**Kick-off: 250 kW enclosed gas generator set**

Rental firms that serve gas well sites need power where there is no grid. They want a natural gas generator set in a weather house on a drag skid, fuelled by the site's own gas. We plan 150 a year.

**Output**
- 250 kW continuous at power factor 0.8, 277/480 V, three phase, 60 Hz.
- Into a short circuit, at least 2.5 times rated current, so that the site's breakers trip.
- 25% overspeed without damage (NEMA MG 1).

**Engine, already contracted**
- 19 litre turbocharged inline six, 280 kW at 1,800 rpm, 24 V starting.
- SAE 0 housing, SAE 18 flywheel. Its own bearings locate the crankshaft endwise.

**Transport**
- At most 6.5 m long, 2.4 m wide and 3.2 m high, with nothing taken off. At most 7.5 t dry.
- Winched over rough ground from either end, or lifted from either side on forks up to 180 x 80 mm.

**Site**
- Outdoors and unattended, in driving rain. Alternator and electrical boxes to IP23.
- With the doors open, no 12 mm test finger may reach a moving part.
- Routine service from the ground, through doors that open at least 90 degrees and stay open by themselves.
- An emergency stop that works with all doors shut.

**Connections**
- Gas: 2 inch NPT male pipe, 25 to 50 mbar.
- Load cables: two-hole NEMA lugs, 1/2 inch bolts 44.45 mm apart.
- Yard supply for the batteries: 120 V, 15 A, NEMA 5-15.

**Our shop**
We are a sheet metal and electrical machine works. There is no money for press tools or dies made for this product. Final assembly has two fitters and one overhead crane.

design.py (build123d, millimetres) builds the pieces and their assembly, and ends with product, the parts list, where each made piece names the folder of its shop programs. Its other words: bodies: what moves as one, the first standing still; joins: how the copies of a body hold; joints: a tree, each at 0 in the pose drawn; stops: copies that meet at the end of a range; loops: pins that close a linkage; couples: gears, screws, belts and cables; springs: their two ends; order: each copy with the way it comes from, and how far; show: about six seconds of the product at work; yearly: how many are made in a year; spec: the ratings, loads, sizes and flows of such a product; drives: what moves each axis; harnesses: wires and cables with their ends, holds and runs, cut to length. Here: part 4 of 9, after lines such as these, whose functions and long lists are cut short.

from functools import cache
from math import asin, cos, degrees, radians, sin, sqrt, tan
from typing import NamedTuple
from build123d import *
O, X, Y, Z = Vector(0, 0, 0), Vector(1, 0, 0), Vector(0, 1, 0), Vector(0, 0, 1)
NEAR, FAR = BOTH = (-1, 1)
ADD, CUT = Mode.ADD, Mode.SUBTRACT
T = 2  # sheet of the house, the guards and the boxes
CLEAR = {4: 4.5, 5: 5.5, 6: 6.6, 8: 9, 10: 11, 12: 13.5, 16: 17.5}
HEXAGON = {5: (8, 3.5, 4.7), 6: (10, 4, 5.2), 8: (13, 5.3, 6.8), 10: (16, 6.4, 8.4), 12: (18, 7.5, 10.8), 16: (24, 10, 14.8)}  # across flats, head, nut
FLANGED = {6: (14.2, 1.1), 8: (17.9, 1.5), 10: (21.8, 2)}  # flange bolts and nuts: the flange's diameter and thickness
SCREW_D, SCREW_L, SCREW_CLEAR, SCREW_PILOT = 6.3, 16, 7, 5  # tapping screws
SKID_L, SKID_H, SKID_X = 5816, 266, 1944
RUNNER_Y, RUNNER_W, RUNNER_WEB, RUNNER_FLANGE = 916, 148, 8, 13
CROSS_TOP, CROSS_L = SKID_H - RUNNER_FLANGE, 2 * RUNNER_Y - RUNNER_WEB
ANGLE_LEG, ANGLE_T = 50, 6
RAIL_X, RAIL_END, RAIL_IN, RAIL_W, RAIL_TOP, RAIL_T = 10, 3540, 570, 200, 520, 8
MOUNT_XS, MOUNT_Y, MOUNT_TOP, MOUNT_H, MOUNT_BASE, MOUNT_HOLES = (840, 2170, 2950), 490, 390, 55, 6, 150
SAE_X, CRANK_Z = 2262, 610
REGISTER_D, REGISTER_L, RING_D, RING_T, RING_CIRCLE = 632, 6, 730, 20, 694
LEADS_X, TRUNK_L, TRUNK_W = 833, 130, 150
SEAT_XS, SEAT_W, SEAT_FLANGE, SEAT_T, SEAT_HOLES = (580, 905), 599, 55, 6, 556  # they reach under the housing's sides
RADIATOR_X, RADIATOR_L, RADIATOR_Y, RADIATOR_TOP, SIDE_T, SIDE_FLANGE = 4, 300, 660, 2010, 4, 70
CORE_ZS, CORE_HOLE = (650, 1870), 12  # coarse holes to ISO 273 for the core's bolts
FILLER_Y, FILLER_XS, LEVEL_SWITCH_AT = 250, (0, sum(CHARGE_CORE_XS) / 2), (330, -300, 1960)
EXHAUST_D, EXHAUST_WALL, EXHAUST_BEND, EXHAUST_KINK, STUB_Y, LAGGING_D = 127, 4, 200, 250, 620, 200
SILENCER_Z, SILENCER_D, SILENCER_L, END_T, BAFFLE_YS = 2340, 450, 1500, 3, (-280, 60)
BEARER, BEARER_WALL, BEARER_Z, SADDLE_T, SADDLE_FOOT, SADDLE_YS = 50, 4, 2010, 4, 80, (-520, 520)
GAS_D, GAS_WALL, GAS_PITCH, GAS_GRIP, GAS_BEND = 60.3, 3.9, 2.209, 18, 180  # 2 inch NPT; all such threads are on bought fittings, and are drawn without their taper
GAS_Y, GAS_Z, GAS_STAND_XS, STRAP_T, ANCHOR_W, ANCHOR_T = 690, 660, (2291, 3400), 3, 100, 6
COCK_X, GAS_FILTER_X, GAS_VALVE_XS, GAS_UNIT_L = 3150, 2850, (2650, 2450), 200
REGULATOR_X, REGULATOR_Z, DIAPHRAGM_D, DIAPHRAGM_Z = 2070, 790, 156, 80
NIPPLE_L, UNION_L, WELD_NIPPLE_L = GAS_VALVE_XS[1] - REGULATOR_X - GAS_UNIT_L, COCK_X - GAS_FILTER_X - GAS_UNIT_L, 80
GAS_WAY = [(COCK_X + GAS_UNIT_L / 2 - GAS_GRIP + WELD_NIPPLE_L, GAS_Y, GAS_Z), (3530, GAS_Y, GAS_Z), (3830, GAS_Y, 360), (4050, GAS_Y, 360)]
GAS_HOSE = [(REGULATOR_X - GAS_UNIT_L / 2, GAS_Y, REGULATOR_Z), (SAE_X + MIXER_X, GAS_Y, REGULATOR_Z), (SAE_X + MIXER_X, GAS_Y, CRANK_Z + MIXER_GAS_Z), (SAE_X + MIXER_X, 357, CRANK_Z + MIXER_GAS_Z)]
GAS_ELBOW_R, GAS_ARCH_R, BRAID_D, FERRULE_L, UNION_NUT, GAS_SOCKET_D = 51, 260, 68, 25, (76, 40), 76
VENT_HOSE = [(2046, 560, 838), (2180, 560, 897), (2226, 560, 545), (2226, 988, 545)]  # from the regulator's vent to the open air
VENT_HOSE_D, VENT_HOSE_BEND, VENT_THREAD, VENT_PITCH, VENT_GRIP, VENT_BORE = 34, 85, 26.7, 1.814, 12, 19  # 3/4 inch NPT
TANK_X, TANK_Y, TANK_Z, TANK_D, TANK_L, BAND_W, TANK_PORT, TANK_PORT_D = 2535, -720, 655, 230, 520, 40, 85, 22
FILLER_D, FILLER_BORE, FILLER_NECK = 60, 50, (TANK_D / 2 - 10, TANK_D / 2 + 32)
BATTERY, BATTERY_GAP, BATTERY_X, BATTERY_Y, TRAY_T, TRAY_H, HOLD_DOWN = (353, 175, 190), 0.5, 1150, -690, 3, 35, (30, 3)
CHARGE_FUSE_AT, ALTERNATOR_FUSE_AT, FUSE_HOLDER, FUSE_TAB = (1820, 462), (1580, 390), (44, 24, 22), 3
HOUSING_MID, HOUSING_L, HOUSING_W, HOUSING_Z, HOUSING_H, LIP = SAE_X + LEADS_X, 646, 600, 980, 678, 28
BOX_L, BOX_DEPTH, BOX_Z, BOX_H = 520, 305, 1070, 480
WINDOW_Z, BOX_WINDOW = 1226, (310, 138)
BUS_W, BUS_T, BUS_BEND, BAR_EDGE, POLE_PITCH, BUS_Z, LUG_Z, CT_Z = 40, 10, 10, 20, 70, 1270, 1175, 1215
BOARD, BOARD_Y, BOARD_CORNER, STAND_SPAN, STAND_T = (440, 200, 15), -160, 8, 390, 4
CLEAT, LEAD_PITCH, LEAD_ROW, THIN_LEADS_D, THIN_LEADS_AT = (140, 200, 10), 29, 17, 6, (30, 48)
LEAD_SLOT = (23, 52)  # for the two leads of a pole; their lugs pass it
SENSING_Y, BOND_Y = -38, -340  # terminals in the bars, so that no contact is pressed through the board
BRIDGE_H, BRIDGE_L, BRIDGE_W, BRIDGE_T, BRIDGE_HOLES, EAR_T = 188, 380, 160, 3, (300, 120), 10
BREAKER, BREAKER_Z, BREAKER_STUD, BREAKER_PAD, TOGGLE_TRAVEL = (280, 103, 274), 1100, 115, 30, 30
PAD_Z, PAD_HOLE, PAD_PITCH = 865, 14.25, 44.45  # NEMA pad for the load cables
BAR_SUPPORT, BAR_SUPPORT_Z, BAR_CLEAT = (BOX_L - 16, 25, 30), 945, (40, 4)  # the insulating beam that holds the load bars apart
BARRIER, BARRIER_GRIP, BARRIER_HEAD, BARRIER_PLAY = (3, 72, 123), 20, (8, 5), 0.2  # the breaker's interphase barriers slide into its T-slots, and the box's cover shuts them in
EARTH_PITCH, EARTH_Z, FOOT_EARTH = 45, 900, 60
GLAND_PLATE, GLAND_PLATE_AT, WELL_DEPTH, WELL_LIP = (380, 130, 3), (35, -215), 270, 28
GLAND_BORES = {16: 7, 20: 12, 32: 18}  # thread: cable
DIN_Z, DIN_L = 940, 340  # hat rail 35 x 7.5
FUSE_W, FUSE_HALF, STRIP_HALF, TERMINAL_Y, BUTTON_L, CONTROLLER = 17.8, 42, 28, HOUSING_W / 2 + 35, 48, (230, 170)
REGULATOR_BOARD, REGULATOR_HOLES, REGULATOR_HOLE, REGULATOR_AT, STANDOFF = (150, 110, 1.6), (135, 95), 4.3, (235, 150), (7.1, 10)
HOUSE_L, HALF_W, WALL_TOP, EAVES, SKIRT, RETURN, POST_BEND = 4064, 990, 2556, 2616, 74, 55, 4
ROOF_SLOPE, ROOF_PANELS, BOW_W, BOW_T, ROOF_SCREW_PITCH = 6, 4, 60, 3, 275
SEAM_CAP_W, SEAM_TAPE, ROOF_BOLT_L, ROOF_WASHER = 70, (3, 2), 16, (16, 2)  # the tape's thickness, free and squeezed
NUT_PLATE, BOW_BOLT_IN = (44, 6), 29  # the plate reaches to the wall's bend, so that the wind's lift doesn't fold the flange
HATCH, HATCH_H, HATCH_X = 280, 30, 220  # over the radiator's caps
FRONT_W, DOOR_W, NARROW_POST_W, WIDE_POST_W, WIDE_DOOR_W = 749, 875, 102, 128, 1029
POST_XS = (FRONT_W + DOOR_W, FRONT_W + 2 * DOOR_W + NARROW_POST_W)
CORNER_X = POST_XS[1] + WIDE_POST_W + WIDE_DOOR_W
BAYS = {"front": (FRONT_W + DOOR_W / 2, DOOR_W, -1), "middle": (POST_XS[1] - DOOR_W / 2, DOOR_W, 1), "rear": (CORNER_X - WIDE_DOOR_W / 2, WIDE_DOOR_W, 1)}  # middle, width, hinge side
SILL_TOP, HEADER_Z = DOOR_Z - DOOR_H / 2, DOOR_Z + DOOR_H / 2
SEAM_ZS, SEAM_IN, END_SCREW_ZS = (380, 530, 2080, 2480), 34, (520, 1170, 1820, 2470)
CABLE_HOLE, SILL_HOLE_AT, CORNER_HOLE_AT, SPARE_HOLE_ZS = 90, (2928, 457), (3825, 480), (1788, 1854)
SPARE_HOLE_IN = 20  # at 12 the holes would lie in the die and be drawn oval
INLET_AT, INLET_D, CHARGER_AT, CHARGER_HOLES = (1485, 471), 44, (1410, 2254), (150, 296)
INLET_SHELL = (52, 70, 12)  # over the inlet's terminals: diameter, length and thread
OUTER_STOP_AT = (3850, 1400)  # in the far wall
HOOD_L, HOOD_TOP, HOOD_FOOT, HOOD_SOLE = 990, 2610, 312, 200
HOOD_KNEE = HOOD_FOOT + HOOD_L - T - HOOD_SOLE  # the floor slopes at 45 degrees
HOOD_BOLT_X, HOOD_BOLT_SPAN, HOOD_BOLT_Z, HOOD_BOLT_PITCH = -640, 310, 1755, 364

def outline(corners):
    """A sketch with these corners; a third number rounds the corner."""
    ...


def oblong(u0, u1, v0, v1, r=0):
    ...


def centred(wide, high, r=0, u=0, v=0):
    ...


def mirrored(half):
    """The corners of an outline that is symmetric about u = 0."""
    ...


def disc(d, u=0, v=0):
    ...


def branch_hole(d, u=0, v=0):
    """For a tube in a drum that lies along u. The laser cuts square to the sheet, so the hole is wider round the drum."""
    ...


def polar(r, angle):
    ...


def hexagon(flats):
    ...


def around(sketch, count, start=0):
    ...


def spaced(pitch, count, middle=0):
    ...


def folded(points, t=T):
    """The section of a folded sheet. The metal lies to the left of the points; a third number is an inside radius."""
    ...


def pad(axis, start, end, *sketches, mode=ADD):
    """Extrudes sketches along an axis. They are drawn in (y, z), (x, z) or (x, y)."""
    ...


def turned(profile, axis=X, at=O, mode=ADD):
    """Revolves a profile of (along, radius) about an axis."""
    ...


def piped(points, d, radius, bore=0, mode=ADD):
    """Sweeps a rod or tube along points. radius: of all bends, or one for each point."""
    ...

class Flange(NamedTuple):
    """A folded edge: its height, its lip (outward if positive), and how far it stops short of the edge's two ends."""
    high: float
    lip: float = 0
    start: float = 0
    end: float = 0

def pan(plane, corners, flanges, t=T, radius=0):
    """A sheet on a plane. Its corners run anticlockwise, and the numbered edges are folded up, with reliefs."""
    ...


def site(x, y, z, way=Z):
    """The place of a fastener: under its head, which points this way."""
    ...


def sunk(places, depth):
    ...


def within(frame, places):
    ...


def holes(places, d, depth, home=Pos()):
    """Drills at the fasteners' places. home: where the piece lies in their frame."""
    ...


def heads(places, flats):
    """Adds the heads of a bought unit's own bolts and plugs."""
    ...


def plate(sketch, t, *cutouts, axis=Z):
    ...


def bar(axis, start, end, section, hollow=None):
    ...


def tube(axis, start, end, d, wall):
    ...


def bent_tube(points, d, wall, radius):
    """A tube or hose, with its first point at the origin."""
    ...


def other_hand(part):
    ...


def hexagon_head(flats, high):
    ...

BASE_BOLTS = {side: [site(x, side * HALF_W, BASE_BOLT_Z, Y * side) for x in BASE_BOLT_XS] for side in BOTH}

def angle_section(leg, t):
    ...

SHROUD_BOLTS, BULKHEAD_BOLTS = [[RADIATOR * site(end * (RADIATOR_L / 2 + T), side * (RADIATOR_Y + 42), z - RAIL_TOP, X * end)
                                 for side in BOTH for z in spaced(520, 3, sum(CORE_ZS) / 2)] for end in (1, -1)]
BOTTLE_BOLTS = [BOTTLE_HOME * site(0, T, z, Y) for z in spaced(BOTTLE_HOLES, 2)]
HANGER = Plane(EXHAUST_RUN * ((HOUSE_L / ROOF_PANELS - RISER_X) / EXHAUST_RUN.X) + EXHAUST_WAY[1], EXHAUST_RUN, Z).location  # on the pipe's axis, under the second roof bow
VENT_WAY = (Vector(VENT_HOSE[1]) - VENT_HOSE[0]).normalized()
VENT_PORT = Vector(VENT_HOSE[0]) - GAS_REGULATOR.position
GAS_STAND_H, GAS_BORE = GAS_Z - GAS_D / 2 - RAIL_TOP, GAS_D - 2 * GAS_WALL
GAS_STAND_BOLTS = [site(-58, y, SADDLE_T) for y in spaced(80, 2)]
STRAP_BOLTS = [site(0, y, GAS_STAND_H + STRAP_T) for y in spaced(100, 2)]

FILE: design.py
TANK = Pos(TANK_X, TANK_Y, TANK_Z) * Rot(0, 0, -90)
TANK_SADDLES = [TANK * Rot(0, 0, turn) * Pos(0, TANK_L / 2 - 50, 0) for turn in (0, 180)]
TANK_FEET = [site(x, 0, RAIL_TOP + SADDLE_T - TANK_Z) for x in spaced(64, 2)]
TANK_BOLTS = [place * Pos(0, 75, 0) * foot for place in TANK_SADDLES for foot in TANK_FEET]
TRAY = Pos(BATTERY_X, BATTERY_Y, RAIL_TOP)
BATTERIES = [TRAY * Pos(x, 0, TRAY_T) for x in spaced(BATTERY[0] + BATTERY_GAP, 2)]
CHARGE_FUSE, ALTERNATOR_FUSE = [Pos(x, -RAIL_IN, z) for x, z in (CHARGE_FUSE_AT, ALTERNATOR_FUSE_AT)]
FUSE_SCREW = site(0, FUSE_TAB, -22, Y)
POSTS, CLAMP_MOUTH = {"+": (140, 55), "-": (-140, 55)}, (0, 48, 13)
HOLD_DOWN_L, HOLD_DOWN_HOME = 2 * BATTERY[0] + 66, TRAY * Pos(0, -40, TRAY_T + BATTERY[2] - 4)
HOLD_DOWN_BOLTS = [site(x, 17, HOLD_DOWN[1]) for x in spaced(HOLD_DOWN_L - 34, 2)]


def make_gas_inlet_pipe():
    return bent_tube(GAS_WAY, GAS_D, GAS_WALL, GAS_BEND)


def make_weld_nipple():
    return tube(Z, 0, WELD_NIPPLE_L, GAS_D, GAS_WALL)


def make_inlet_socket():
    """The site's gas line screws into it."""
    long, bore, r = WELD_NIPPLE_L, GAS_D / 2 - GAS_WALL, GAS_SOCKET_D / 2
    floor = long - GAS_GRIP - 4
    with BuildPart() as socket:
        turned([(0, bore), (0, GAS_D / 2), (10, GAS_D / 2), (25, r), (long, r), (long, GAS_D / 2), (floor, GAS_D / 2), (floor, bore)], Z)
    return socket.part


def make_gas_anchor():
    """Welded to the pipe, it takes the fitter's wrench and the pull of the site's line."""
    rise = GAS_WAY[-1][2] - CROSS_TOP
    with BuildPart() as anchor:
        pad(Y, -ANCHOR_W / 2, ANCHOR_W / 2, folded([(-56, rise - 8), (-56, 0), (28, 0)], ANCHOR_T))
        pad(X, -56, 0, disc(GAS_D, 0, rise), mode=CUT)
        holes([site(0, 0, ANCHOR_T)], CLEAR[16], ANCHOR_T)
    return anchor.part


def gas_body():
    """What the gas train's units share: a socket toward +x and a nipple toward -x."""
    half = GAS_UNIT_L / 2
    pad(X, half - 35, half, hexagon(76))
    turned([(-half - GAS_GRIP, 0), (-half - GAS_GRIP, GAS_D / 2), (20 - half, GAS_D / 2), (20 - half, 37), (-55, 37), (-45, 50), (45, 50), (55, 37), (half - 35, 37), (half - 35, 0)])


def gas_passage():
    half = GAS_UNIT_L / 2
    turned([(-2 * half, 0), (-2 * half, GAS_BORE / 2), (half - GAS_GRIP - 4, GAS_BORE / 2), (half - GAS_GRIP - 4, GAS_D / 2), (half, GAS_D / 2), (half, 0)], mode=CUT)


def make_gas_cock():
    with BuildPart() as cock:
        gas_body()
        pad(Z, 0, 62, disc(64))
        pad(Z, 62, 72, oblong(14, 24, -20, -11), oblong(-20, -11, 14, 24))  # stops
        gas_passage()
        Sphere(42, mode=CUT)
        pad(Z, 0, 62, disc(18.1), mode=CUT)
    return cock.part


def make_gas_cock_lever():
    with BuildPart() as lever:
        Sphere(41.9)
        pad(Z, 0, 70, disc(18))
        pad(Z, 64, 70, oblong(-11, 190, -11, 11, 11))
        pad(X, -50, 50, disc(GAS_BORE), mode=CUT)
    return lever.part


def make_gas_filter():
    with BuildPart() as strainer:
        gas_body()
        turned([(-65, 0), (-65, 60, 12), (55, 60), (55, 70), (68, 70), (68, 0)], Z)
        gas_passage()
    return strainer.part


def make_gas_valve():
    with BuildPart() as valve:
        gas_body()
        pad(Z, 0, 62, centred(112, 112, 14))
        turned([(62, 0), (62, 42), (165, 42, 8), (165, 0)], Z)
        pad(Y, -70, -30, centred(36, 36, 4, 0, 120))  # terminal box
        gas_passage()
    return valve.part


def gas_fitting(length):
    """A nipple toward -x and a socket toward +x."""
    turned([(-GAS_GRIP, GAS_BORE / 2), (-GAS_GRIP, GAS_D / 2), (length - 40, GAS_D / 2), (length - 40, 37), (length, 37), (length, GAS_D / 2),
            (length - GAS_GRIP - 4, GAS_D / 2), (length - GAS_GRIP - 4, GAS_BORE / 2)])


def make_gas_nipple():
    """With two elbows, which lift the line to the regulator."""
    rise, turn = REGULATOR_Z - GAS_Z, GAS_ELBOW_R + 4
    way = [(-GAS_GRIP, 0, rise), (turn, 0, rise), (turn, 0, 0), (NIPPLE_L - GAS_GRIP, 0, 0)]
    with BuildPart() as nipple:
        piped(way, GAS_D, GAS_ELBOW_R)
        pad(X, NIPPLE_L - GAS_GRIP - 10, NIPPLE_L, hexagon(UNION_NUT[0]))
        piped(way, GAS_BORE, GAS_ELBOW_R, mode=CUT)
        holes([site(NIPPLE_L, 0, 0, X)], GAS_D, GAS_GRIP + 4)
    return nipple.part


def make_gas_union():
    """With the cock shut, the train parts here and at the hose, and lifts out."""
    with BuildPart() as union:
        pad(X, 15, 50, hexagon(92))
        pad(X, 15, 50, disc(GAS_BORE), mode=CUT)
        gas_fitting(UNION_L)
    return union.part


def make_gas_regulator():
    """Valve body, diaphragm case and bell, with the pilot on top, its sensing line, and the vent's elbow."""
    r, z, ears = DIAPHRAGM_D / 2, DIAPHRAGM_Z, [polar(DIAPHRAGM_D / 2 - 2, 45 * k) for k in range(8)]
    knee = VENT_PORT - VENT_WAY * 36
    with BuildPart() as regulator:
        gas_body()
        turned([(-66, 0), (-66, 44), (-54, 44), (-54, 38), (z - 45, 38), (z - 14, r - 12, 10), (z - 7, r - 12), (z - 7, r), (z + 7, r), (z + 7, r - 10),
                (z + 20, 46, 25), (z + 46, 37, 10), (z + 49, 22), (z + 56, 22), (z + 56, 46), (z + 66, 46), (z + 78, 18, 8), (z + 110, 16, 4), (z + 110, 0)], Z)
        pad(Z, z - 7, z + 7, *[disc(20, *ear) for ear in ears])
        heads([site(*ear, z + 7) for ear in ears] + [site(*polar(39, 60 * k), z + 66) for k in range(6)], 10)
        heads([site(0, 0, -66, -Z)], 30)
        pad(Y, -78, -30, centred(44, 22, 3, 52, z - 30))  # test port
        heads([site(52, -78, z - 30, -Y)], 13)
        piped([(20, 10, z + 61), (56, 26, z + 61), (98, 26, z - 12), (82, 10, 20)], 8, 16)
        piped([(knee.X + 25, -20, knee.Z + 14), (knee.X, -75, knee.Z), knee, VENT_PORT + VENT_WAY * VENT_GRIP], VENT_THREAD, 22)
        holes([site(*VENT_PORT + VENT_WAY * VENT_GRIP, VENT_WAY)], VENT_BORE, 2 * VENT_GRIP)
        gas_passage()
    return regulator.part


def make_gas_hose():
    """All metal. It rises from an elbow on the regulator and arches over to the mixer, so it bends whichever way the engine rocks."""
    way, (flats, long) = [Vector(point) - Vector(GAS_HOSE[0]) for point in GAS_HOSE], UNION_NUT
    foot, tip, radii = way[1] + Z * (GAS_ELBOW_R + 10), way[3] + Y * (long + 5), (0, GAS_ELBOW_R, GAS_ARCH_R, 0)
    with BuildPart() as hose:
        piped(way, GAS_D, radii)
        piped([foot + Z * FERRULE_L, way[2], tip + Y * FERRULE_L], BRAID_D, GAS_ARCH_R)
        for start, along in ((foot, Z), (tip, Y)):
            turned(oblong(0, FERRULE_L, 0, BRAID_D / 2 + 2), along, start)
        pad(X, -long, 0, hexagon(flats))
        pad(Y, way[3].Y, way[3].Y + long, Pos(way[3].X, way[3].Z) * outline(hexagon(flats)))
        piped(way, GAS_BORE, radii, mode=CUT)
        holes([site(*way[0], X), site(*way[3], -Y)], GAS_D, GAS_GRIP + 4)
    return hose.part


def make_vent_hose():
    """Braided, with a ferrule and a swivel nut at each end."""
    way = [Vector(point) - VENT_HOSE[0] for point in VENT_HOSE]
    mouths = [site(*way[0], -VENT_WAY), site(*way[-1], Y)]
    with BuildPart() as hose:
        piped(way, VENT_HOSE_D, VENT_HOSE_BEND)
        for mouth in mouths:
            extrude(mouth * outline(hexagon(VENT_HOSE_D + 4)), VENT_GRIP + 4, dir=-mouth.z_axis.direction)
            extrude(mouth * disc(VENT_HOSE_D + 2), VENT_GRIP + FERRULE_L, dir=-mouth.z_axis.direction)
        piped(way, VENT_BORE, VENT_HOSE_BEND, mode=CUT)
        holes(mouths, VENT_THREAD, VENT_GRIP + 4)
    return hose.part


def make_vent_cap():
    """It screws into the hose through the sill. Its mouth looks down, out of the rain."""
    with BuildPart() as cap:
        turned([(-T - VENT_GRIP, 0), (-T - VENT_GRIP, VENT_THREAD / 2), (0, VENT_THREAD / 2), (0, 24), (32, 24, 8), (32, 0)], Y)
        pad(Y, -T - VENT_GRIP, 26, disc(VENT_BORE), mode=CUT)
        pad(Z, -24, 0, centred(22, 16, 3, v=16), mode=CUT)
    return cap.part


def make_gas_stand():
    with BuildPart() as stand:
        pad(Y, -68, 68, folded([(-80, 0), (-26, 0), (-26, GAS_STAND_H - SADDLE_T), (22, GAS_STAND_H - SADDLE_T)], SADDLE_T))
        holes(GAS_STAND_BOLTS, CLEAR[10], SADDLE_T)
        holes(STRAP_BOLTS, CLEAR[8], 10)
    return stand.part


def make_pipe_strap():
    r = GAS_D / 2
    with BuildPart() as strap:
        pad(X, -14, 14, folded(mirrored([(-62, GAS_STAND_H), (-r, GAS_STAND_H), (-r, GAS_STAND_H + GAS_D, r)]), STRAP_T))
        holes(STRAP_BOLTS, CLEAR[8], STRAP_T)
    return strap.part


def make_tank_shell():
    with BuildPart() as shell:
        turned(oblong(-TANK_L / 2, TANK_L / 2, TANK_D / 2 - T, TANK_D / 2), Y)
        pad(Z, 0, TANK_D, Rot(0, 0, 90) * branch_hole(FILLER_D), mode=CUT)
    return shell.part


def make_tank_band():
    return tube(Y, -BAND_W / 2, BAND_W / 2, TANK_D + 2 * T + 0.2, T)


def make_tank_end():
    return plate(disc(TANK_D - 2 * T - 0.2), END_T, disc(TANK_PORT_D + 0.2, 0, -TANK_PORT), axis=Y)


def make_tank_saddle():
    drop = TANK_Z - RAIL_TOP
    with BuildPart() as cradle:
        pad(X, -50, 50, folded([(0, 60 - drop), (0, -drop), (95, -drop)], SADDLE_T))
        pad(Y, 0, SADDLE_T, disc(TANK_D), mode=CUT)
        holes(within(Pos(0, 75, 0), TANK_FEET), CLEAR[10], SADDLE_T)
    return cradle.part


def make_filler_neck():
    r, (foot, top) = FILLER_D / 2, FILLER_NECK
    with BuildPart() as neck:
        turned([(foot, FILLER_BORE / 2), (foot, r), (top - 1.5, r), (top, r - 1.5), (top, FILLER_BORE / 2)], Z)
    return neck.part


def make_filler_cap():
    with BuildPart() as cap:
        turned([(0, 0), (0, FILLER_D / 2), (-16, FILLER_D / 2), (-16, 36), (6, 36, 4), (6, 0)], Z)
        pad(Z, -12, 6, *around(disc(10, 39), 12), mode=CUT)
    return cap.part


def make_tank_outlet():
    with BuildPart() as outlet:
        turned([(-END_T, 4), (-END_T, TANK_PORT_D / 2), (0, TANK_PORT_D / 2), (0, 16), (14, 16), (14, 7), (30, 7), (30, 4)], Z)
    return outlet.part


def make_tank_drain():
    with BuildPart() as drain:
        turned([(-END_T, 0), (-END_T, TANK_PORT_D / 2), (0, TANK_PORT_D / 2), (0, 16), (10, 16), (10, 0)], Z)
        pad(Z, 10, 18, hexagon(17))
    return drain.part


def make_battery():
    long, wide, high = BATTERY
    with BuildPart() as battery:
        pad(Z, 0, high - 18, centred(long, wide, 8))
        pad(Z, high - 18, high - 4, centred(long - 110, wide - 20, 8))
        for sign, d in (("+", 19.5), ("-", 17.9)):  # posts, tapered 1 in 9
            turned([(0, 0), (0, d / 2), (17, d / 2 - 17 / 18), (17, 0)], Z, Vector(*POSTS[sign], high - 18))
    return battery.part


def post_clamp(d):
    with BuildPart() as clamp:
        pad(Z, 2, 15, oblong(-14, 14, -26, 20, 6))
        pad(Y, 14, CLAMP_MOUTH[1], disc(23, *CLAMP_MOUTH[::2]))
        turned([(0, 0), (0, d / 2), (17, d / 2 - 17 / 18), (17, 0)], Z, mode=CUT)
        pad(Z, 2, 15, oblong(-1, 1, -26, 0), mode=CUT)
        pad(X, -18, 18, Pos(-17, 8.5) * outline(hexagon(8)))  # pinch bolt
    return clamp.part


def make_plus_clamp():
    return post_clamp(19.5)


def make_minus_clamp():
    return post_clamp(17.9)


def make_charge_fuse():
    long, deep, high = FUSE_HOLDER
    with BuildPart() as holder:
        pad(Y, 0, deep, centred(long, high, 4))
        pad(Y, 0, FUSE_TAB, oblong(-10, 10, -32, 0, 5))
        holes([FUSE_SCREW], CLEAR[6], FUSE_TAB)
    return holder.part


def make_alternator_fuse():
    return make_charge_fuse()


def make_battery_tray():
    with BuildPart() as tray:
        pan(Plane.XY, centred(2 * BATTERY[0] + BATTERY_GAP + 4 * TRAY_T, BATTERY[1] + 4 * TRAY_T), dict.fromkeys(range(4), Flange(TRAY_H)), TRAY_T)
    return tray.part


def make_hold_down():
    with BuildPart() as angle:
        pad(X, -HOLD_DOWN_L / 2, HOLD_DOWN_L / 2, angle_section(*HOLD_DOWN))
        holes(HOLD_DOWN_BOLTS, CLEAR[10], HOLD_DOWN[1])
    return angle.part


# ---------------------------------------------------------------- Terminal housing and boxes

HOUSING = Pos(HOUSING_MID, 0, HOUSING_Z)
HALF_TURNS = [Rot(0, 0, 0), Rot(0, 0, 180)]
BREAKER_BOX, CONTROL_BOX = [Pos(HOUSING_MID, 0, BOX_Z) * turn * Pos(0, -HOUSING_W / 2, 0) for turn in HALF_TURNS]  # the middle of the back; the cover is toward -y
HOUSING_BOLTS = [site(SAE_X + x + 36, y, HOUSING_Z + T) for x in SEAT_XS for y in spaced(SEAT_HOLES, 2)]
END_SCREWS = [site(HOUSING_L / 2, y, z, X) for y in spaced(HOUSING_W - 34, 2) for z in spaced(270, 3, HOUSING_H / 2 - 10)]
LID_SCREWS = [site(HOUSING_L / 2 + T, y, HOUSING_H - 15, X) for y in spaced(360, 2)]
BOX_BOLTS = [site(x, -T, z - BOX_Z, -Y) for x in spaced(BOX_L - 50, 2) for z in (HOUSING_Z + 60, HOUSING_Z + 290)]
COVER_SCREWS = [site(x, -BOX_DEPTH - T, z, -Y) for x in spaced(220, 2) for z in (17 - BOX_H / 2, BOX_H / 2 - 34)]
BRIDGE = Pos(0, -T - BRIDGE_H, BREAKER_Z - BOX_Z)
BRIDGE_SCREWS = [site(x, -EAR_T, z, -Y) for x in spaced(BRIDGE_HOLES[0], 2) for z in spaced(BRIDGE_HOLES[1], 2)]
POLE_XS, CONTROLLER_ZS, BOX_FLOOR = spaced(POLE_PITCH, 4), spaced(CONTROLLER[1], 2, BREAKER_Z), BOX_Z - BOX_H / 2 + T
PAD_Y = -HOUSING_W / 2 - T - BRIDGE_H - BREAKER_PAD
BREAKER_BOLTS = [site(x, -BREAKER_PAD - BUS_T, end * BREAKER_STUD, -Y) for end in BOTH for x in POLE_XS]
BAR_SUPPORT_HOME = Pos(HOUSING_MID, PAD_Y, BAR_SUPPORT_Z)
LOAD_BAR_BOLTS, BAR_CLEAT_BOLTS = [site(x, -BUS_T, 0, -Y) for x in POLE_XS], [site(x, 0, 0, -Y) for x in spaced(BOX_L - 2 * T - 48, 2)]
BAR_CLEATS = [Plane((end * (BOX_L / 2 - T), BAR_SUPPORT[1], 0), X * -end, Z * -end).location for end in BOTH]
BOARD_HOME = Pos(HOUSING_MID, BOARD_Y, BUS_Z - BUS_T - BOARD[2])
BOARD_BOLTS = [site(x, y, BOARD[2]) for x in spaced(STAND_SPAN, 2) for y in spaced(140, 2)]
BUS_BOLTS = [site(x, y, BOARD[2] + BUS_T) for x in POLE_XS for y in spaced(120, 2)]
CLEAT_SCREWS = [site(0, y, T + CLEAT[2]) for y in spaced(CLEAT[1] - 24, 2)]
WELL = Pos(*GLAND_PLATE_AT, -BOX_H / 2)
PLATE_SCREWS = [site(x, y, -GLAND_PLATE[2], -Z) for x in spaced(GLAND_PLATE[0] + WELL_LIP + 4, 2) for y in spaced(80, 2)]
WELL_SCREWS = [site(end * (GLAND_PLATE[0] / 2 + T), 14 - GLAND_PLATE[1] / 2, z, X * end) for end in BOTH for z in spaced(WELL_DEPTH - 100, 2, -WELL_DEPTH / 2)]
EARTH_BAR = Pos(0, -T, EARTH_Z - BOX_Z) * Rot(90, 0, 0)
EARTH_FIXINGS = [site(x, 0, BUS_T) for x in spaced(4 * EARTH_PITCH, 2)]
EARTH_STUDS = [site(x, 0, BUS_T) for x in spaced(EARTH_PITCH, 3)]
RAIL_EARTH = site(MOUNT_XS[2] + 240, -RAIL_IN - 70, RAIL_TOP)
FOOT_EARTHS = [site(x, -MOUNT_Y, MOUNT_TOP + RING_T) for x in spaced(2 * FOOT_EARTH, 2, MOUNT_XS[2])]
DIN_RAIL = Pos(0, -T, DIN_Z - BOX_Z)
DIN_SCREWS = [site(x, -1, 0, -Y) for x in spaced(DIN_L - 30, 2)]
STOP_BUTTON = site(-BOX_L / 2, -220, 120, -X)
REGULATOR_HOME = Pos(*REGULATOR_AT, STANDOFF[1]) * Rot(0, 0, -90)
STANDOFFS = [REGULATOR_HOME * Pos(x, y, -STANDOFF[1]) for x in spaced(REGULATOR_HOLES[0], 2) for y in spaced(REGULATOR_HOLES[1], 2)]
ENGINE_GLAND, MAGNET_GLAND = site(-285, -235, 0, -Z), site(280, -200, 0, -Z)
EARTH_GLAND = site(-205, -160, -BOX_H / 2, -Z)
VALVE_GLANDS, STOP_GLAND = [site(x, -170, -BOX_H / 2, -Z) for x in (215, 170)], site(-232, -170, -BOX_H / 2, -Z)


def make_housing_floor():
    with BuildPart() as floor:
        pan(Plane.XY, centred(HOUSING_L - 4 * T - 1, HOUSING_W - 2 * T), dict.fromkeys(range(4), Flange(LIP)))
        pad(Z, 0, T, centred(TRUNK_L - 16, TRUNK_W - 16, 8), mode=CUT)
        holes(HOUSING_BOLTS, CLEAR[10], T, HOUSING)
        holes(CLEAT_SCREWS, SCREW_PILOT, T + CLEAT[2])
        holes(sunk(STANDOFFS, -T), STANDOFF[0], T)
        holes([ENGINE_GLAND], 32.3, T)
        holes([MAGNET_GLAND], 16.3, T)
    return floor.part


def make_housing_side():
    with BuildPart() as side:
        pan(WALL, oblong(T - HOUSING_L / 2, HOUSING_L / 2 - T, 0, HOUSING_H - T), {1: Flange(LIP), 3: Flange(LIP)})
        pad(Y, 0, T, centred(*BOX_WINDOW, 10, v=WINDOW_Z - HOUSING_Z), mode=CUT)
        holes([turn * screw for turn in HALF_TURNS for screw in END_SCREWS], SCREW_PILOT, 2 * T, Pos(0, -HOUSING_W / 2, 0))
        holes(BOX_BOLTS, CLEAR[8], 2 * T, Pos(0, 0, HOUSING_Z - BOX_Z))
    return side.part


def make_housing_end():
    with BuildPart() as end:
        pad(X, -T, 0, oblong(-HOUSING_W / 2, HOUSING_W / 2, 0, HOUSING_H - T, 2))
        holes(END_SCREWS, SCREW_CLEAR, T, Pos(HOUSING_L / 2, 0, 0))
        holes(LID_SCREWS, SCREW_PILOT, 2 * T, Pos(HOUSING_L / 2, 0, 0))
    return end.part


def make_housing_lid():
    with BuildPart() as lid:
        pan(Plane(Z * T, X, -Z), centred(HOUSING_L + 2 * T, HOUSING_W + 2 * T + 1), dict.fromkeys(range(4), Flange(LIP)))
        holes([turn * screw for turn in HALF_TURNS for screw in LID_SCREWS], SCREW_CLEAR, T, Pos(0, 0, HOUSING_H))
    return lid.part


def make_board_stand():
    high = BOARD_HOME.position.Z - HOUSING_Z - T
    with BuildPart() as stand:
        pad(Y, -BOARD[1] / 2, BOARD[1] / 2, folded([(-20, 0), (28, 0), (28, high), (-20, high)], STAND_T))
        holes(BOARD_BOLTS, CLEAR[8], BOARD[2] + STAND_T, Pos(STAND_SPAN / 2, 0, -high))
    return stand.part


def make_terminal_board():
    with BuildPart() as board:
        pad(Z, 0, BOARD[2], centred(*BOARD[:2], BOARD_CORNER))
        holes(BOARD_BOLTS + BUS_BOLTS, CLEAR[8], BOARD[2] + BUS_T)
    return board.part


def make_lead_cleat():
    leads = [centred(*LEAD_SLOT, BOARD_CORNER, x) for x in spaced(LEAD_PITCH, 4)]
    with BuildPart() as cleat:
        pad(Z, 0, CLEAT[2], centred(*CLEAT[:2], BOARD_CORNER))
        pad(Z, 0, CLEAT[2], *leads, disc(THIN_LEADS_D, *THIN_LEADS_AT), mode=CUT)
        holes(sunk(CLEAT_SCREWS, T), SCREW_CLEAR, CLEAT[2])
    return cleat.part


def bus_way():
    """The outer face of a phase bar in (y, z), from its lugs over the board to the breaker."""
    return [(BUS_T / 2, LUG_Z - BAR_EDGE - BUS_Z), (BUS_T / 2, 0), (PAD_Y - BUS_T, 0), (PAD_Y - BUS_T, BREAKER_Z + BREAKER_STUD - BAR_EDGE - BUS_Z)]


def make_phase_bar():
    with BuildPart() as phase:
        pad(X, -BUS_W / 2, BUS_W / 2, folded([(*point, BUS_BEND) for point in bus_way()], BUS_T))
        holes([site(0, BUS_T / 2, LUG_Z - BUS_Z, Y), site(0, PAD_Y, BREAKER_Z + BREAKER_STUD - BUS_Z, Y)], CLEAR[12], BUS_T)
        holes([site(0, BOARD_Y + bolt.position.Y, 0) for bolt in BUS_BOLTS[:2]], CLEAR[8], BUS_T)
        holes([site(0, BOND_Y, 0)], CLEAR[10], BUS_T)
        holes([site(0, SENSING_Y, 0)], 5, BUS_T)
    return phase.part


def make_load_bar():
    low = PAD_Z - BREAKER_Z + BREAKER_STUD
    with BuildPart() as load:
        pad(Y, -BUS_T, 0, oblong(-BUS_W / 2, BUS_W / 2, low - BAR_EDGE, BAR_EDGE))
        pad(Y, -BUS_T, 0, disc(CLEAR[12]), disc(CLEAR[8], 0, low + BAR_SUPPORT_Z - PAD_Z), disc(PAD_HOLE, 0, low), disc(PAD_HOLE, 0, low + PAD_PITCH), mode=CUT)
    return load.part


def make_bar_support():
    """Each load bar is bolted to it, and so can't swivel on the breaker's terminal."""
    long, deep, high = BAR_SUPPORT
    with BuildPart() as support:
        pad(X, -long / 2, long / 2, oblong(0, deep, -high / 2, high / 2))
        holes(LOAD_BAR_BOLTS + BAR_CLEAT_BOLTS, CLEAR[8], BUS_T + deep)
    return support.part


def make_bar_cleat():
    half = BAR_SUPPORT[2] / 2
    with BuildPart() as angle:
        pad(Z, -half, half, angle_section(*BAR_CLEAT))
        holes(BAR_CLEAT_BOLTS[:1], CLEAR[8], BAR_SUPPORT[1] + BAR_CLEAT[1], BAR_CLEATS[0])
    return angle.part


def make_earth_bar():
    return plate(centred(4 * EARTH_PITCH + 2 * BAR_EDGE, BUS_W), BUS_T, *[disc(CLEAR[10], x) for x in spaced(EARTH_PITCH, 5)])


def make_current_transformer():
    with BuildPart() as transformer:
        pad(Z, -18, 18, centred(66, 56, 8))
        pad(Z, -18, 18, centred(BUS_W + 1, BUS_T + 0.6, v=0.3), mode=CUT)
        holes([site(0, 28, 0, Y)], 4, 23)
    return transformer.part


def box_shell():
    """Back, top, bottom and lips of a box on the side of the terminal housing."""
    half = BOX_H / 2
    pad(X, T - BOX_L / 2, BOX_L / 2 - T, folded([(-BOX_DEPTH, LIP - half), (-BOX_DEPTH, -half), (0, -half), (0, half), (-BOX_DEPTH, half), (-BOX_DEPTH, half - LIP - 18)]))
    pad(Y, -T, 0, centred(*BOX_WINDOW, 10, v=WINDOW_Z - BOX_Z), mode=CUT)
    holes(BOX_BOLTS, CLEAR[8], T)
    holes(COVER_SCREWS, SCREW_PILOT, 2 * T)


def make_breaker_box():
    with BuildPart() as box:
        box_shell()
        pad(Z, -BOX_H / 2, T - BOX_H / 2, centred(GLAND_PLATE[0] - 10, GLAND_PLATE[1] - 10, 10, *GLAND_PLATE_AT), mode=CUT)
        holes(within(WELL, PLATE_SCREWS), SCREW_PILOT, GLAND_PLATE[2] + T)
        holes(within(EARTH_BAR, EARTH_FIXINGS + EARTH_STUDS), CLEAR[10], BUS_T + T)
        holes([EARTH_GLAND], 20.3, T)
    return box.part


def make_control_box():
    with BuildPart() as box:
        box_shell()
        holes(within(DIN_RAIL, DIN_SCREWS), SCREW_PILOT, 2 * T)
        holes(VALVE_GLANDS + [STOP_GLAND], 16.3, T)
    return box.part


def box_end(*cutouts):
    return plate(oblong(-BOX_DEPTH, 0, -BOX_H / 2, BOX_H / 2, 2 * T), T, *cutouts, axis=X)


def make_breaker_box_end():
    return box_end()


def make_control_box_end():
    return box_end(disc(22.5, STOP_BUTTON.position.Y, STOP_BUTTON.position.Z))  # 22 mm hole


def box_cover(wide, high):
    with BuildPart() as cover:
        pad(Y, -T, 0, centred(BOX_L, BOX_H - 2 * T, 3))
        pad(Y, -T, 0, centred(wide, high, 3, v=BREAKER_Z - BOX_Z), mode=CUT)
        pad(Y, -T, 0, *[disc(11, x, 105) + outline(centred(7, 22, 3.5, x, 115)) for x in spaced(BOX_L - 26, 2)], mode=CUT)  # keyholes
        pad(Y, -T, 0, *[centred(2 * SCREW_CLEAR + 2, SCREW_CLEAR, 3.4, screw.position.X, screw.position.Z) for screw in COVER_SCREWS], mode=CUT)
    return cover.part


def make_breaker_cover():
    return box_cover(92, 112)


def make_control_cover():
    return box_cover(CONTROLLER[0] + 2, CONTROLLER[1] + 2)


def make_gland_plate():
    """Folded into a well, 302 deep under the pads. The load cables turn in it, and leave through glands in its rear end, which the site drills."""
    long, wide, t = GLAND_PLATE
    with BuildPart() as well:
        pad(Y, -wide / 2, wide / 2, folded(mirrored([(-long / 2 - WELL_LIP, -t), (-long / 2, -t), (-long / 2, -WELL_DEPTH)]), t))
        holes(PLATE_SCREWS, SCREW_CLEAR, t)
        holes([turn * screw for turn in HALF_TURNS for screw in WELL_SCREWS], SCREW_PILOT, T + t)
    return well.part


def make_well_cover():
    """It comes off to lay the cables and tighten their glands."""
    half = GLAND_PLATE[0] / 2 + T
    with BuildPart() as cover:
        pan(WALL.offset(-GLAND_PLATE[1] / 2 - 2 * T), oblong(-half, half, -WELL_DEPTH - T, -GLAND_PLATE[2]), {0: Flange(LIP), 1: Flange(LIP, end=8), 3: Flange(LIP, start=8)})
        holes(WELL_SCREWS, SCREW_CLEAR, T)
    return cover.part


def make_breaker_bridge():
    half = BRIDGE_L / 2
    with BuildPart() as bridge:
        pad(Z, -BRIDGE_W / 2, BRIDGE_W / 2, folded(mirrored([(-half - 25, BRIDGE_H - BRIDGE_T), (-half, BRIDGE_H - BRIDGE_T), (-half, 0)]), BRIDGE_T))
        holes(BRIDGE_SCREWS, CLEAR[5], EAR_T + BRIDGE_T)
    return bridge.part


def fixing_lugs():
    pad(Y, -EAR_T, 0, centred(BRIDGE_HOLES[0] + 20, BRIDGE_HOLES[1] + 24, 4))
    holes(BRIDGE_SCREWS, CLEAR[5], EAR_T)


def barrier_section(play=0):
    (t, _, high), (wide, head) = BARRIER, BARRIER_HEAD
    return outline(mirrored([(t / 2 + play, -high), (t / 2 + play, -head), (wide / 2 + play, -head), (wide / 2 + play, play)]))


def make_breaker():
    wide, deep, high = BREAKER
    with BuildPart() as breaker:
        pad(Y, -deep, 0, centred(wide, high, 4))
        pad(Y, -deep - 16, -deep, centred(90, 110, 3))
        fixing_lugs()
        pad(Y, -deep, -BREAKER_PAD, *[centred(BUS_W + 12, 56, 0, x, end * BREAKER_STUD) for x in POLE_XS for end in BOTH], mode=CUT)
        pad(Z, -12 - TOGGLE_TRAVEL / 2, 12 + TOGGLE_TRAVEL / 2, mirrored([(15.1, -deep - 16), (15.1, -deep - 6.1), (22.1, -deep - 6.1), (22.1, 0.1 - deep)]), mode=CUT)
        pad(Y, -deep, BARRIER[1] - deep, *[Pos(x, BARRIER_GRIP - high / 2) * barrier_section(BARRIER_PLAY) for x in spaced(POLE_PITCH, 3)], mode=CUT)
        holes(sunk(BREAKER_BOLTS, BUS_T), 12, 22)
    return breaker.part


def make_phase_barrier():
    return bar(Y, T + BRIDGE_H + BREAKER[1] - BOX_DEPTH + BARRIER_PLAY, BARRIER[1], barrier_section())


def make_breaker_toggle():
    return bar(Z, -12, 12, mirrored([(13, -48, 4), (15, -18), (15, -6), (22, -6), (22, 0)]))


def make_controller():
    front = BRIDGE_H - BOX_DEPTH - 2
    with BuildPart() as controller:
        pad(Y, front, 0, centred(*CONTROLLER, 4))
        fixing_lugs()
        pad(Y, front, front + 1, centred(130, 70, 3, v=30), mode=CUT)  # display
        pad(Y, front - 2, front, *[disc(18, x, -45) for x in spaced(36, 5)])
    return controller.part


def make_din_rail():
    with BuildPart() as rail:
        pad(X, -DIN_L / 2, DIN_L / 2, [(-y, z) for z, y in mirrored([(13.5, 0), (13.5, 6.5), (17.5, 6.5), (17.5, 7.5), (12.5, 7.5), (12.5, 1)])])
        holes(DIN_SCREWS, SCREW_CLEAR, 1)
    return rail.part


def rail_device(wide, half, deep, nose=0):
    """A device on its DIN foot; y = 0 is the back of the rail."""
    with BuildPart() as device:
        pad(X, -wide / 2, wide / 2, oblong(-deep, -3, -half, half, 2))
        if nose:
            pad(X, -wide / 2, wide / 2, oblong(-deep - nose, -deep, -22.5, 22.5))
        pad(X, -wide / 2, wide / 2, oblong(-7.5, -6.3, -17.6, 17.6), oblong(-7, 0, -15.6, 15.6), mode=CUT)
    return device.part


def make_terminal_strip():
    return rail_device(100, STRIP_HALF, 48)


def make_control_fuse():
    return rail_device(FUSE_W, FUSE_HALF, 51.5, 22)


def make_sensing_fuse():
    return rail_device(4 * FUSE_W, FUSE_HALF, 51.5, 22)


def make_stop_button():
    with BuildPart() as body:
        turned([(-BUTTON_L, 0), (-BUTTON_L, 11), (0, 11), (0, 15), (10, 15), (10, 6.05), (2, 6.05), (2, 8.05), (-5, 8.05), (-5, 0)], Z)
    return body.part


def make_stop_button_head():
    with BuildPart() as head:
        turned([(-1, 0), (-1, 8), (2, 8), (2, 6), (16, 6), (16, 20), (27, 20, 7), (27, 0)], Z)
    return head.part

def ring_nut(d):
    return plate(hexagon(d + 6), 5, disc(d))


def make_stop_button_nut():
    return ring_nut(22)


def make_gland(d):
    with BuildPart() as gland:
        pad(Z, 0, 5, hexagon(d + 4))
        turned([(-10, 0), (-10, d / 2), (5, d / 2), (5, d / 2 + 1), (24, d / 2 + 1, 3), (24, 0)], Z)
        pad(Z, -10, 24, disc(GLAND_BORES[d]), mode=CUT)
    return gland.part


def make_gland_nut(d):
    return ring_nut(d)


def make_standoff():
    return tube(Z, 0, STANDOFF[1], STANDOFF[0], (STANDOFF[0] - 4) / 2)


def make_regulator_board():
    return plate(centred(*REGULATOR_BOARD[:2], 3), REGULATOR_BOARD[2], *[disc(REGULATOR_HOLE, x, y) for x in spaced(REGULATOR_HOLES[0], 2) for y in spaced(REGULATOR_HOLES[1], 2)])


def make_charger():
    with BuildPart() as charger:
        pad(Y, 0, 12, centred(CHARGER_HOLES[0] + 40, CHARGER_HOLES[1] + 24, 6))
        pad(Y, 12, 90, centred(CHARGER_HOLES[0] + 40, CHARGER_HOLES[1] - 30, 10))
        pad(Y, 90, 102, *[centred(4, CHARGER_HOLES[1] - 60, 0, x) for x in spaced(20, 8)])
        holes(sunk(CHARGER_BOLTS, T), 6, 12, Pos(CHARGER_AT[0], T - HALF_W, CHARGER_AT[1]))
    return charger.part


def make_shore_inlet():
    """NEMA 5-15 flanged inlet."""
    with BuildPart() as inlet:
        turned([(-42, 0), (-42, INLET_D / 2), (0, INLET_D / 2), (0, 33), (3, 33, 2), (3, 19), (-20, 19), (-20, 0)], Z)
        pad(Z, -20, -4, centred(1.5, 6.3, 0, -6.35, 3), centred(1.5, 6.3, 0, 6.35, 3), disc(4.8, 0, -9))
    return inlet.part


def make_shore_inlet_nut():
    return ring_nut(INLET_D)


def make_inlet_shell():
    (d, long, threaded), r = INLET_SHELL, INLET_D / 2
    with BuildPart() as shell:
        turned([(0, r), (0, d / 2), (long, d / 2, 3), (long, 8.15), (long - T, 8.15), (long - T, r + 1), (threaded, r + 1), (threaded, r)], Z)
    return shell.part


# ---------------------------------------------------------------- Walls and roof

WALL = Plane(O, -X, Y)  # a wall panel, seen from inside
ABOVE_ANGLE, WALL_H = ANGLE_LEG + 4, WALL_TOP - SKID_H
ROOF_L = HOUSE_L / ROOF_PANELS
RIDGE = EAVES - T + HALF_W * tan(radians(ROOF_SLOPE))  # under the sheet
BOW_XS = [BOW_W / 2, *[ROOF_L * k for k in range(1, ROOF_PANELS)], HOUSE_L - BOW_W / 2]
SEAM_SCREWS = {side: [site(x + end * (w / 2 - T), side * (HALF_W - SEAM_IN), z, X * -end) for x, w, _ in BAYS.values() for end in BOTH for z in SEAM_ZS] for side in BOTH}
BOW_BOLTS = [site(x, side * (HALF_W - BOW_BOLT_IN), WALL_TOP + BOW_T) for x in BOW_XS for side in BOTH]
HANGER_NUT = site(BOW_XS[1], HANGER.position.Y, WALL_TOP + BOW_T)
HATCH_HOME = Pos(HATCH_X, 0, RIDGE) * Rot(-ROOF_SLOPE, 0, 0) * Pos(0, FILLER_Y, T)
HATCH_PIVOT = (0, -HATCH / 2 - 16, HATCH_H - 6)
INLET_GLAND = site(INLET_AT[0], T + 5 + INLET_SHELL[1] - HALF_W, INLET_AT[1], Y)
OUTER_STOP = site(OUTER_STOP_AT[0], HALF_W, OUTER_STOP_AT[1], Y)
HOOD_FIXINGS = [site(2 * T, side * (HALF_W - SEAM_IN), z, X) for side in BOTH for z in END_SCREW_ZS]
CHEEK_SCREWS = [site(HOUSE_L - T, side * (HALF_W - SEAM_IN), z, -X) for side in BOTH for z in END_SCREW_ZS]
REAR_SILL_SCREWS = [site(HOUSE_L - T, side * (HALF_W - SEAM_IN), z, -X) for side in BOTH for z in (350, 410)]
CHARGER_BOLTS = [site(x, -HALF_W, z, -Y) for x in spaced(CHARGER_HOLES[0], 2, CHARGER_AT[0]) for z in spaced(CHARGER_HOLES[1], 2, CHARGER_AT[1])]


def wall_frame(x, side, z):
    """On the outside of a wall, with y inward."""
    return Pos(x, side * HALF_W, z) * Rot(0, 0, 90 + 90 * side)


def roof_screws(*xs):
    return [Pos(x, 0, RIDGE) * Rot(-side * ROOF_SLOPE, 0, 0) * site(0, side * y, T) for x in xs for side in BOTH for y in spaced(ROOF_SCREW_PITCH, 4, 512)]


def wall_panel(start, wide, *cutouts):
    """A panel or post of the wall's full height. Its returns stop above the base angle."""
    home = wall_frame(start + wide / 2, NEAR, SKID_H)
    with BuildPart() as panel:
        pan(WALL, oblong(-wide / 2, wide / 2, 0, WALL_H),
            {1: Flange(RETURN, start=ABOVE_ANGLE), 3: Flange(RETURN, end=ABOVE_ANGLE)} | ({2: Flange(RETURN)} if wide > WIDE_POST_W else {}), radius=POST_BEND)
        holes(BASE_BOLTS[NEAR], CLEAR[8], T, home)
        holes(SEAM_SCREWS[NEAR], SCREW_PILOT, 2 * T, home)
        holes(CHEEK_SCREWS + REAR_SILL_SCREWS, SCREW_CLEAR, 2 * T, home)
        holes(BOW_BOLTS, CLEAR[8], BOW_T + T, home)
        holes(HOOD_FIXINGS, CLEAR[10], 2 * T, home)
        for d, place in cutouts:
            holes([place], d, T, home)
    return panel.part


def make_front_panel():
    return wall_panel(0, FRONT_W)


def make_far_front_panel():
    return other_hand(wall_panel(0, FRONT_W, *[(CLEAR[6], site(bolt.position.X, -HALF_W, bolt.position.Z, -Y)) for bolt in BOTTLE_BOLTS]))


def make_narrow_post():
    return wall_panel(POST_XS[0], NARROW_POST_W)


def make_wide_post():
    return wall_panel(POST_XS[1], WIDE_POST_W, *[(SCREW_CLEAR, site(POST_XS[1] + WIDE_POST_W, SPARE_HOLE_IN - HALF_W, z, X)) for z in SPARE_HOLE_ZS])


def make_corner_panel():
    return wall_panel(CORNER_X, HOUSE_L - CORNER_X, (CABLE_HOLE, site(CORNER_HOLE_AT[0], -HALF_W, CORNER_HOLE_AT[1], -Y)))


def make_far_corner_panel():
    return other_hand(wall_panel(CORNER_X, HOUSE_L - CORNER_X, (22.5, site(OUTER_STOP_AT[0], -HALF_W, OUTER_STOP_AT[1], -Y))))  # 22 mm hole


def sill(bay, *cutouts):
    middle, wide, _ = BAYS[bay]
    home = wall_frame(middle, NEAR, SKID_H)
    with BuildPart() as panel:
        pan(WALL, oblong(-wide / 2, wide / 2, 0, SILL_TOP - SKID_H), {1: Flange(RETURN, start=ABOVE_ANGLE), 2: Flange(RETURN), 3: Flange(RETURN, end=ABOVE_ANGLE)})
        holes(BASE_BOLTS[NEAR], CLEAR[8], T, home)
        holes(SEAM_SCREWS[NEAR], SCREW_CLEAR, T, home)
        for d, x, z in cutouts:
            holes([site(x, -HALF_W, z, -Y)], d, T, home)
    return panel.part


def make_sill():
    return sill("middle")


def make_inlet_sill():
    return sill("front", (INLET_D + 0.5, *INLET_AT))


def make_cable_sill():
    return sill("rear", (CABLE_HOLE, *SILL_HOLE_AT))


def make_vent_sill():
    x, _, z = VENT_HOSE[-1]
    return sill("middle", (VENT_THREAD + 1.3, 2 * BAYS["middle"][0] - x, z))


def make_wide_sill():
    return sill("rear")


def header(wide, homes, m6_bolts=()):
    """homes: the places that it serves, each with its hole for a roof bow."""
    with BuildPart() as panel:
        pan(WALL, oblong(-wide / 2, wide / 2, 0, WALL_TOP - HEADER_Z), dict.fromkeys(range(4), Flange(RETURN)))
        for bay, side in homes:
            home = wall_frame(BAYS[bay][0], side, HEADER_Z)
            holes(SEAM_SCREWS[side], SCREW_CLEAR, T, home)
            holes(BOW_BOLTS, CLEAR[8], BOW_T + T, home)
        if m6_bolts:
            holes(m6_bolts, CLEAR[6], T, wall_frame(BAYS["front"][0], NEAR, HEADER_Z))
    return panel.part


def make_charger_header():
    return header(DOOR_W, [("front", NEAR)], CHARGER_BOLTS)


def make_header():
    return header(DOOR_W, [("front", FAR), ("middle", NEAR), ("middle", FAR)])


def make_wide_header():
    return header(WIDE_DOOR_W, [("rear", NEAR), ("rear", FAR)])


def make_roof_bow():
    half, home = HALF_W - 3, Pos(BOW_XS[0], 0, WALL_TOP)
    corners = mirrored([(half, 0), (half, RIDGE - WALL_TOP - half * tan(radians(ROOF_SLOPE))), (0, RIDGE - WALL_TOP)])
    with BuildPart() as bow:
        pan(Plane.YZ.offset(-BOW_W / 2), corners, dict.fromkeys((1, 2, 4), Flange(BOW_W)), BOW_T)
        holes(roof_screws(*spaced(BOW_W / 2, 2, BOW_XS[0])), 6, T + BOW_T + 1, home)
        holes(BOW_BOLTS, CLEAR[8], BOW_T, home)
        holes([site(0, -HANGER.position.Y, BOW_T)], CLEAR[10], BOW_T)
    return bow.part


def make_nut_plate():
    wide, t = NUT_PLATE
    return plate(centred(wide, wide, 4), t, disc(8))


def make_roof_panel():
    with BuildPart() as panel:
        pad(X, 0.5 - ROOF_L / 2, ROOF_L / 2 - 0.5,
            folded(mirrored([(-HALF_W - 0.3, -SKIRT), (-HALF_W - 0.3, RIDGE - EAVES - (HALF_W + 0.3) * tan(radians(ROOF_SLOPE))), (0, RIDGE - EAVES)])))
        holes(roof_screws(*spaced(ROOF_L - BOW_W / 2, 2)), SCREW_CLEAR, T + 1, Pos(0, 0, EAVES))
    return panel.part


def make_front_roof_panel():
    plain, place = make_roof_panel(), Pos(-ROOF_L / 2, 0, -EAVES) * HATCH_HOME
    with BuildPart() as panel:
        add(plain)
        extrude(place * outline(centred(HATCH, HATCH, 20)), 2 * T, both=True, mode=CUT)
    return panel.part


def seam_strip(lift, t):
    """A strip across the roof, from eave to eave, so far over its skin."""
    half, ridge = HALF_W - 3 * T, RIDGE - EAVES + (T + lift) / cos(radians(ROOF_SLOPE))
    with BuildPart() as strip:
        pad(X, -SEAM_CAP_W / 2, SEAM_CAP_W / 2, folded(mirrored([(-half, ridge - half * tan(radians(ROOF_SLOPE))), (0, ridge)]), t))
        holes(sunk(roof_screws(*spaced(BOW_W / 2, 2)), -lift - t), SCREW_CLEAR, t + 1, Pos(0, 0, EAVES))
    return strip.part


def make_seam_tape():
    return seam_strip(0, SEAM_TAPE[0])


def make_seam_cap():
    return seam_strip(SEAM_TAPE[1], T)


def make_roof_bolt():
    (flats, high, _), (flange, collar), (washer, t) = HEXAGON[6], FLANGED[6], ROOF_WASHER
    with BuildPart() as bolt:
        hexagon_head(flats, t + collar + high)
        turned([(t - ROOF_BOLT_L, 0), (t - ROOF_BOLT_L, 3), (0, 3), (0, washer / 2), (t, washer / 2), (t, flange / 2), (t + collar, flange / 2), (t + collar, 0)], Z)
    return bolt.part


def make_hatch_frame():
    _, y, z = HATCH_PIVOT
    with BuildPart() as frame:
        pad(Z, 0, T, centred(HATCH + 50, HATCH + 50, 30))
        pad(Z, T, HATCH_H, centred(HATCH + 2 * T, HATCH + 2 * T, 20 + T))
        pad(Z, 0, HATCH_H, centred(HATCH, HATCH, 20), mode=CUT)
        for side in BOTH:
            pad(X, side * 80.2, side * 86, oblong(y - 8, y + 8, T, z + 7))
        pad(X, -86, 86, disc(6, y, z))
    return frame.part


def make_hatch_lid():
    _, y, z = HATCH_PIVOT
    with BuildPart() as lid:
        pad(Z, HATCH_H - 12, HATCH_H + T, centred(HATCH + 16, HATCH + 16, 28))
        pad(X, -80, 80, disc(12, y, z), oblong(y, y + 9, z + 2, z + 6))
        pad(Z, HATCH_H - 12, HATCH_H, centred(HATCH + 12, HATCH + 12, 26), mode=CUT)
        pad(X, -80, 80, disc(6.2, y, z), mode=CUT)
        pad(Z, HATCH_H, HATCH_H + T, oblong(-30, 30, HATCH / 2, HATCH / 2 + 30, 8))  # grip
    return lid.part


def make_bulkhead():
    half, runner_edge, home = HALF_W - T - POST_BEND - 1, RUNNER_Y - RUNNER_W / 2 - 2, Pos(T, 0, SKID_H)
    with BuildPart() as bulkhead:
        pad(X, 0, T, mirrored([(runner_edge, 1 - RUNNER_FLANGE), (runner_edge, 1), (half, 1), (half, WALL_H - 3 * T), (half - RETURN, WALL_H - 3 * T), (half - RETURN, WALL_H - 0.5)]))
        pad(X, 0, T, oblong(10 - RADIATOR_Y, RADIATOR_Y - 10, *[z - SKID_H for z in CORE_ZS], 10), disc(EXHAUST_D + 30, STUB_Y, SILENCER_Z - SKID_H), mode=CUT)
        holes(HOOD_FIXINGS, CLEAR[10], T, home)
        holes(BULKHEAD_BOLTS, CLEAR[8], T, home)
    return bulkhead.part


# ---------------------------------------------------------------- Hood and rear louvre

HOOD_EDGE = HALF_W - SEAM_IN
HOOD_BOLTS = [site(x, side * HALF_W, z, Y * side) for side in BOTH for x in spaced(HOOD_BOLT_SPAN, 2, HOOD_BOLT_X) for z in spaced(HOOD_BOLT_PITCH, 5, HOOD_BOLT_Z)]
HOOD_FRONT_SCREWS = [site(-HOOD_L, side * HOOD_EDGE, z, -X) for side in BOTH for z in spaced(440, 4, (HOOD_KNEE + HOOD_TOP) / 2)]
HOOD_FLOOR_SCREWS = sunk([site(-HOOD_SOLE - run, side * HOOD_EDGE, HOOD_FOOT + run, -X - Z) for side in BOTH for run in spaced(173, 5, 400)], -T)
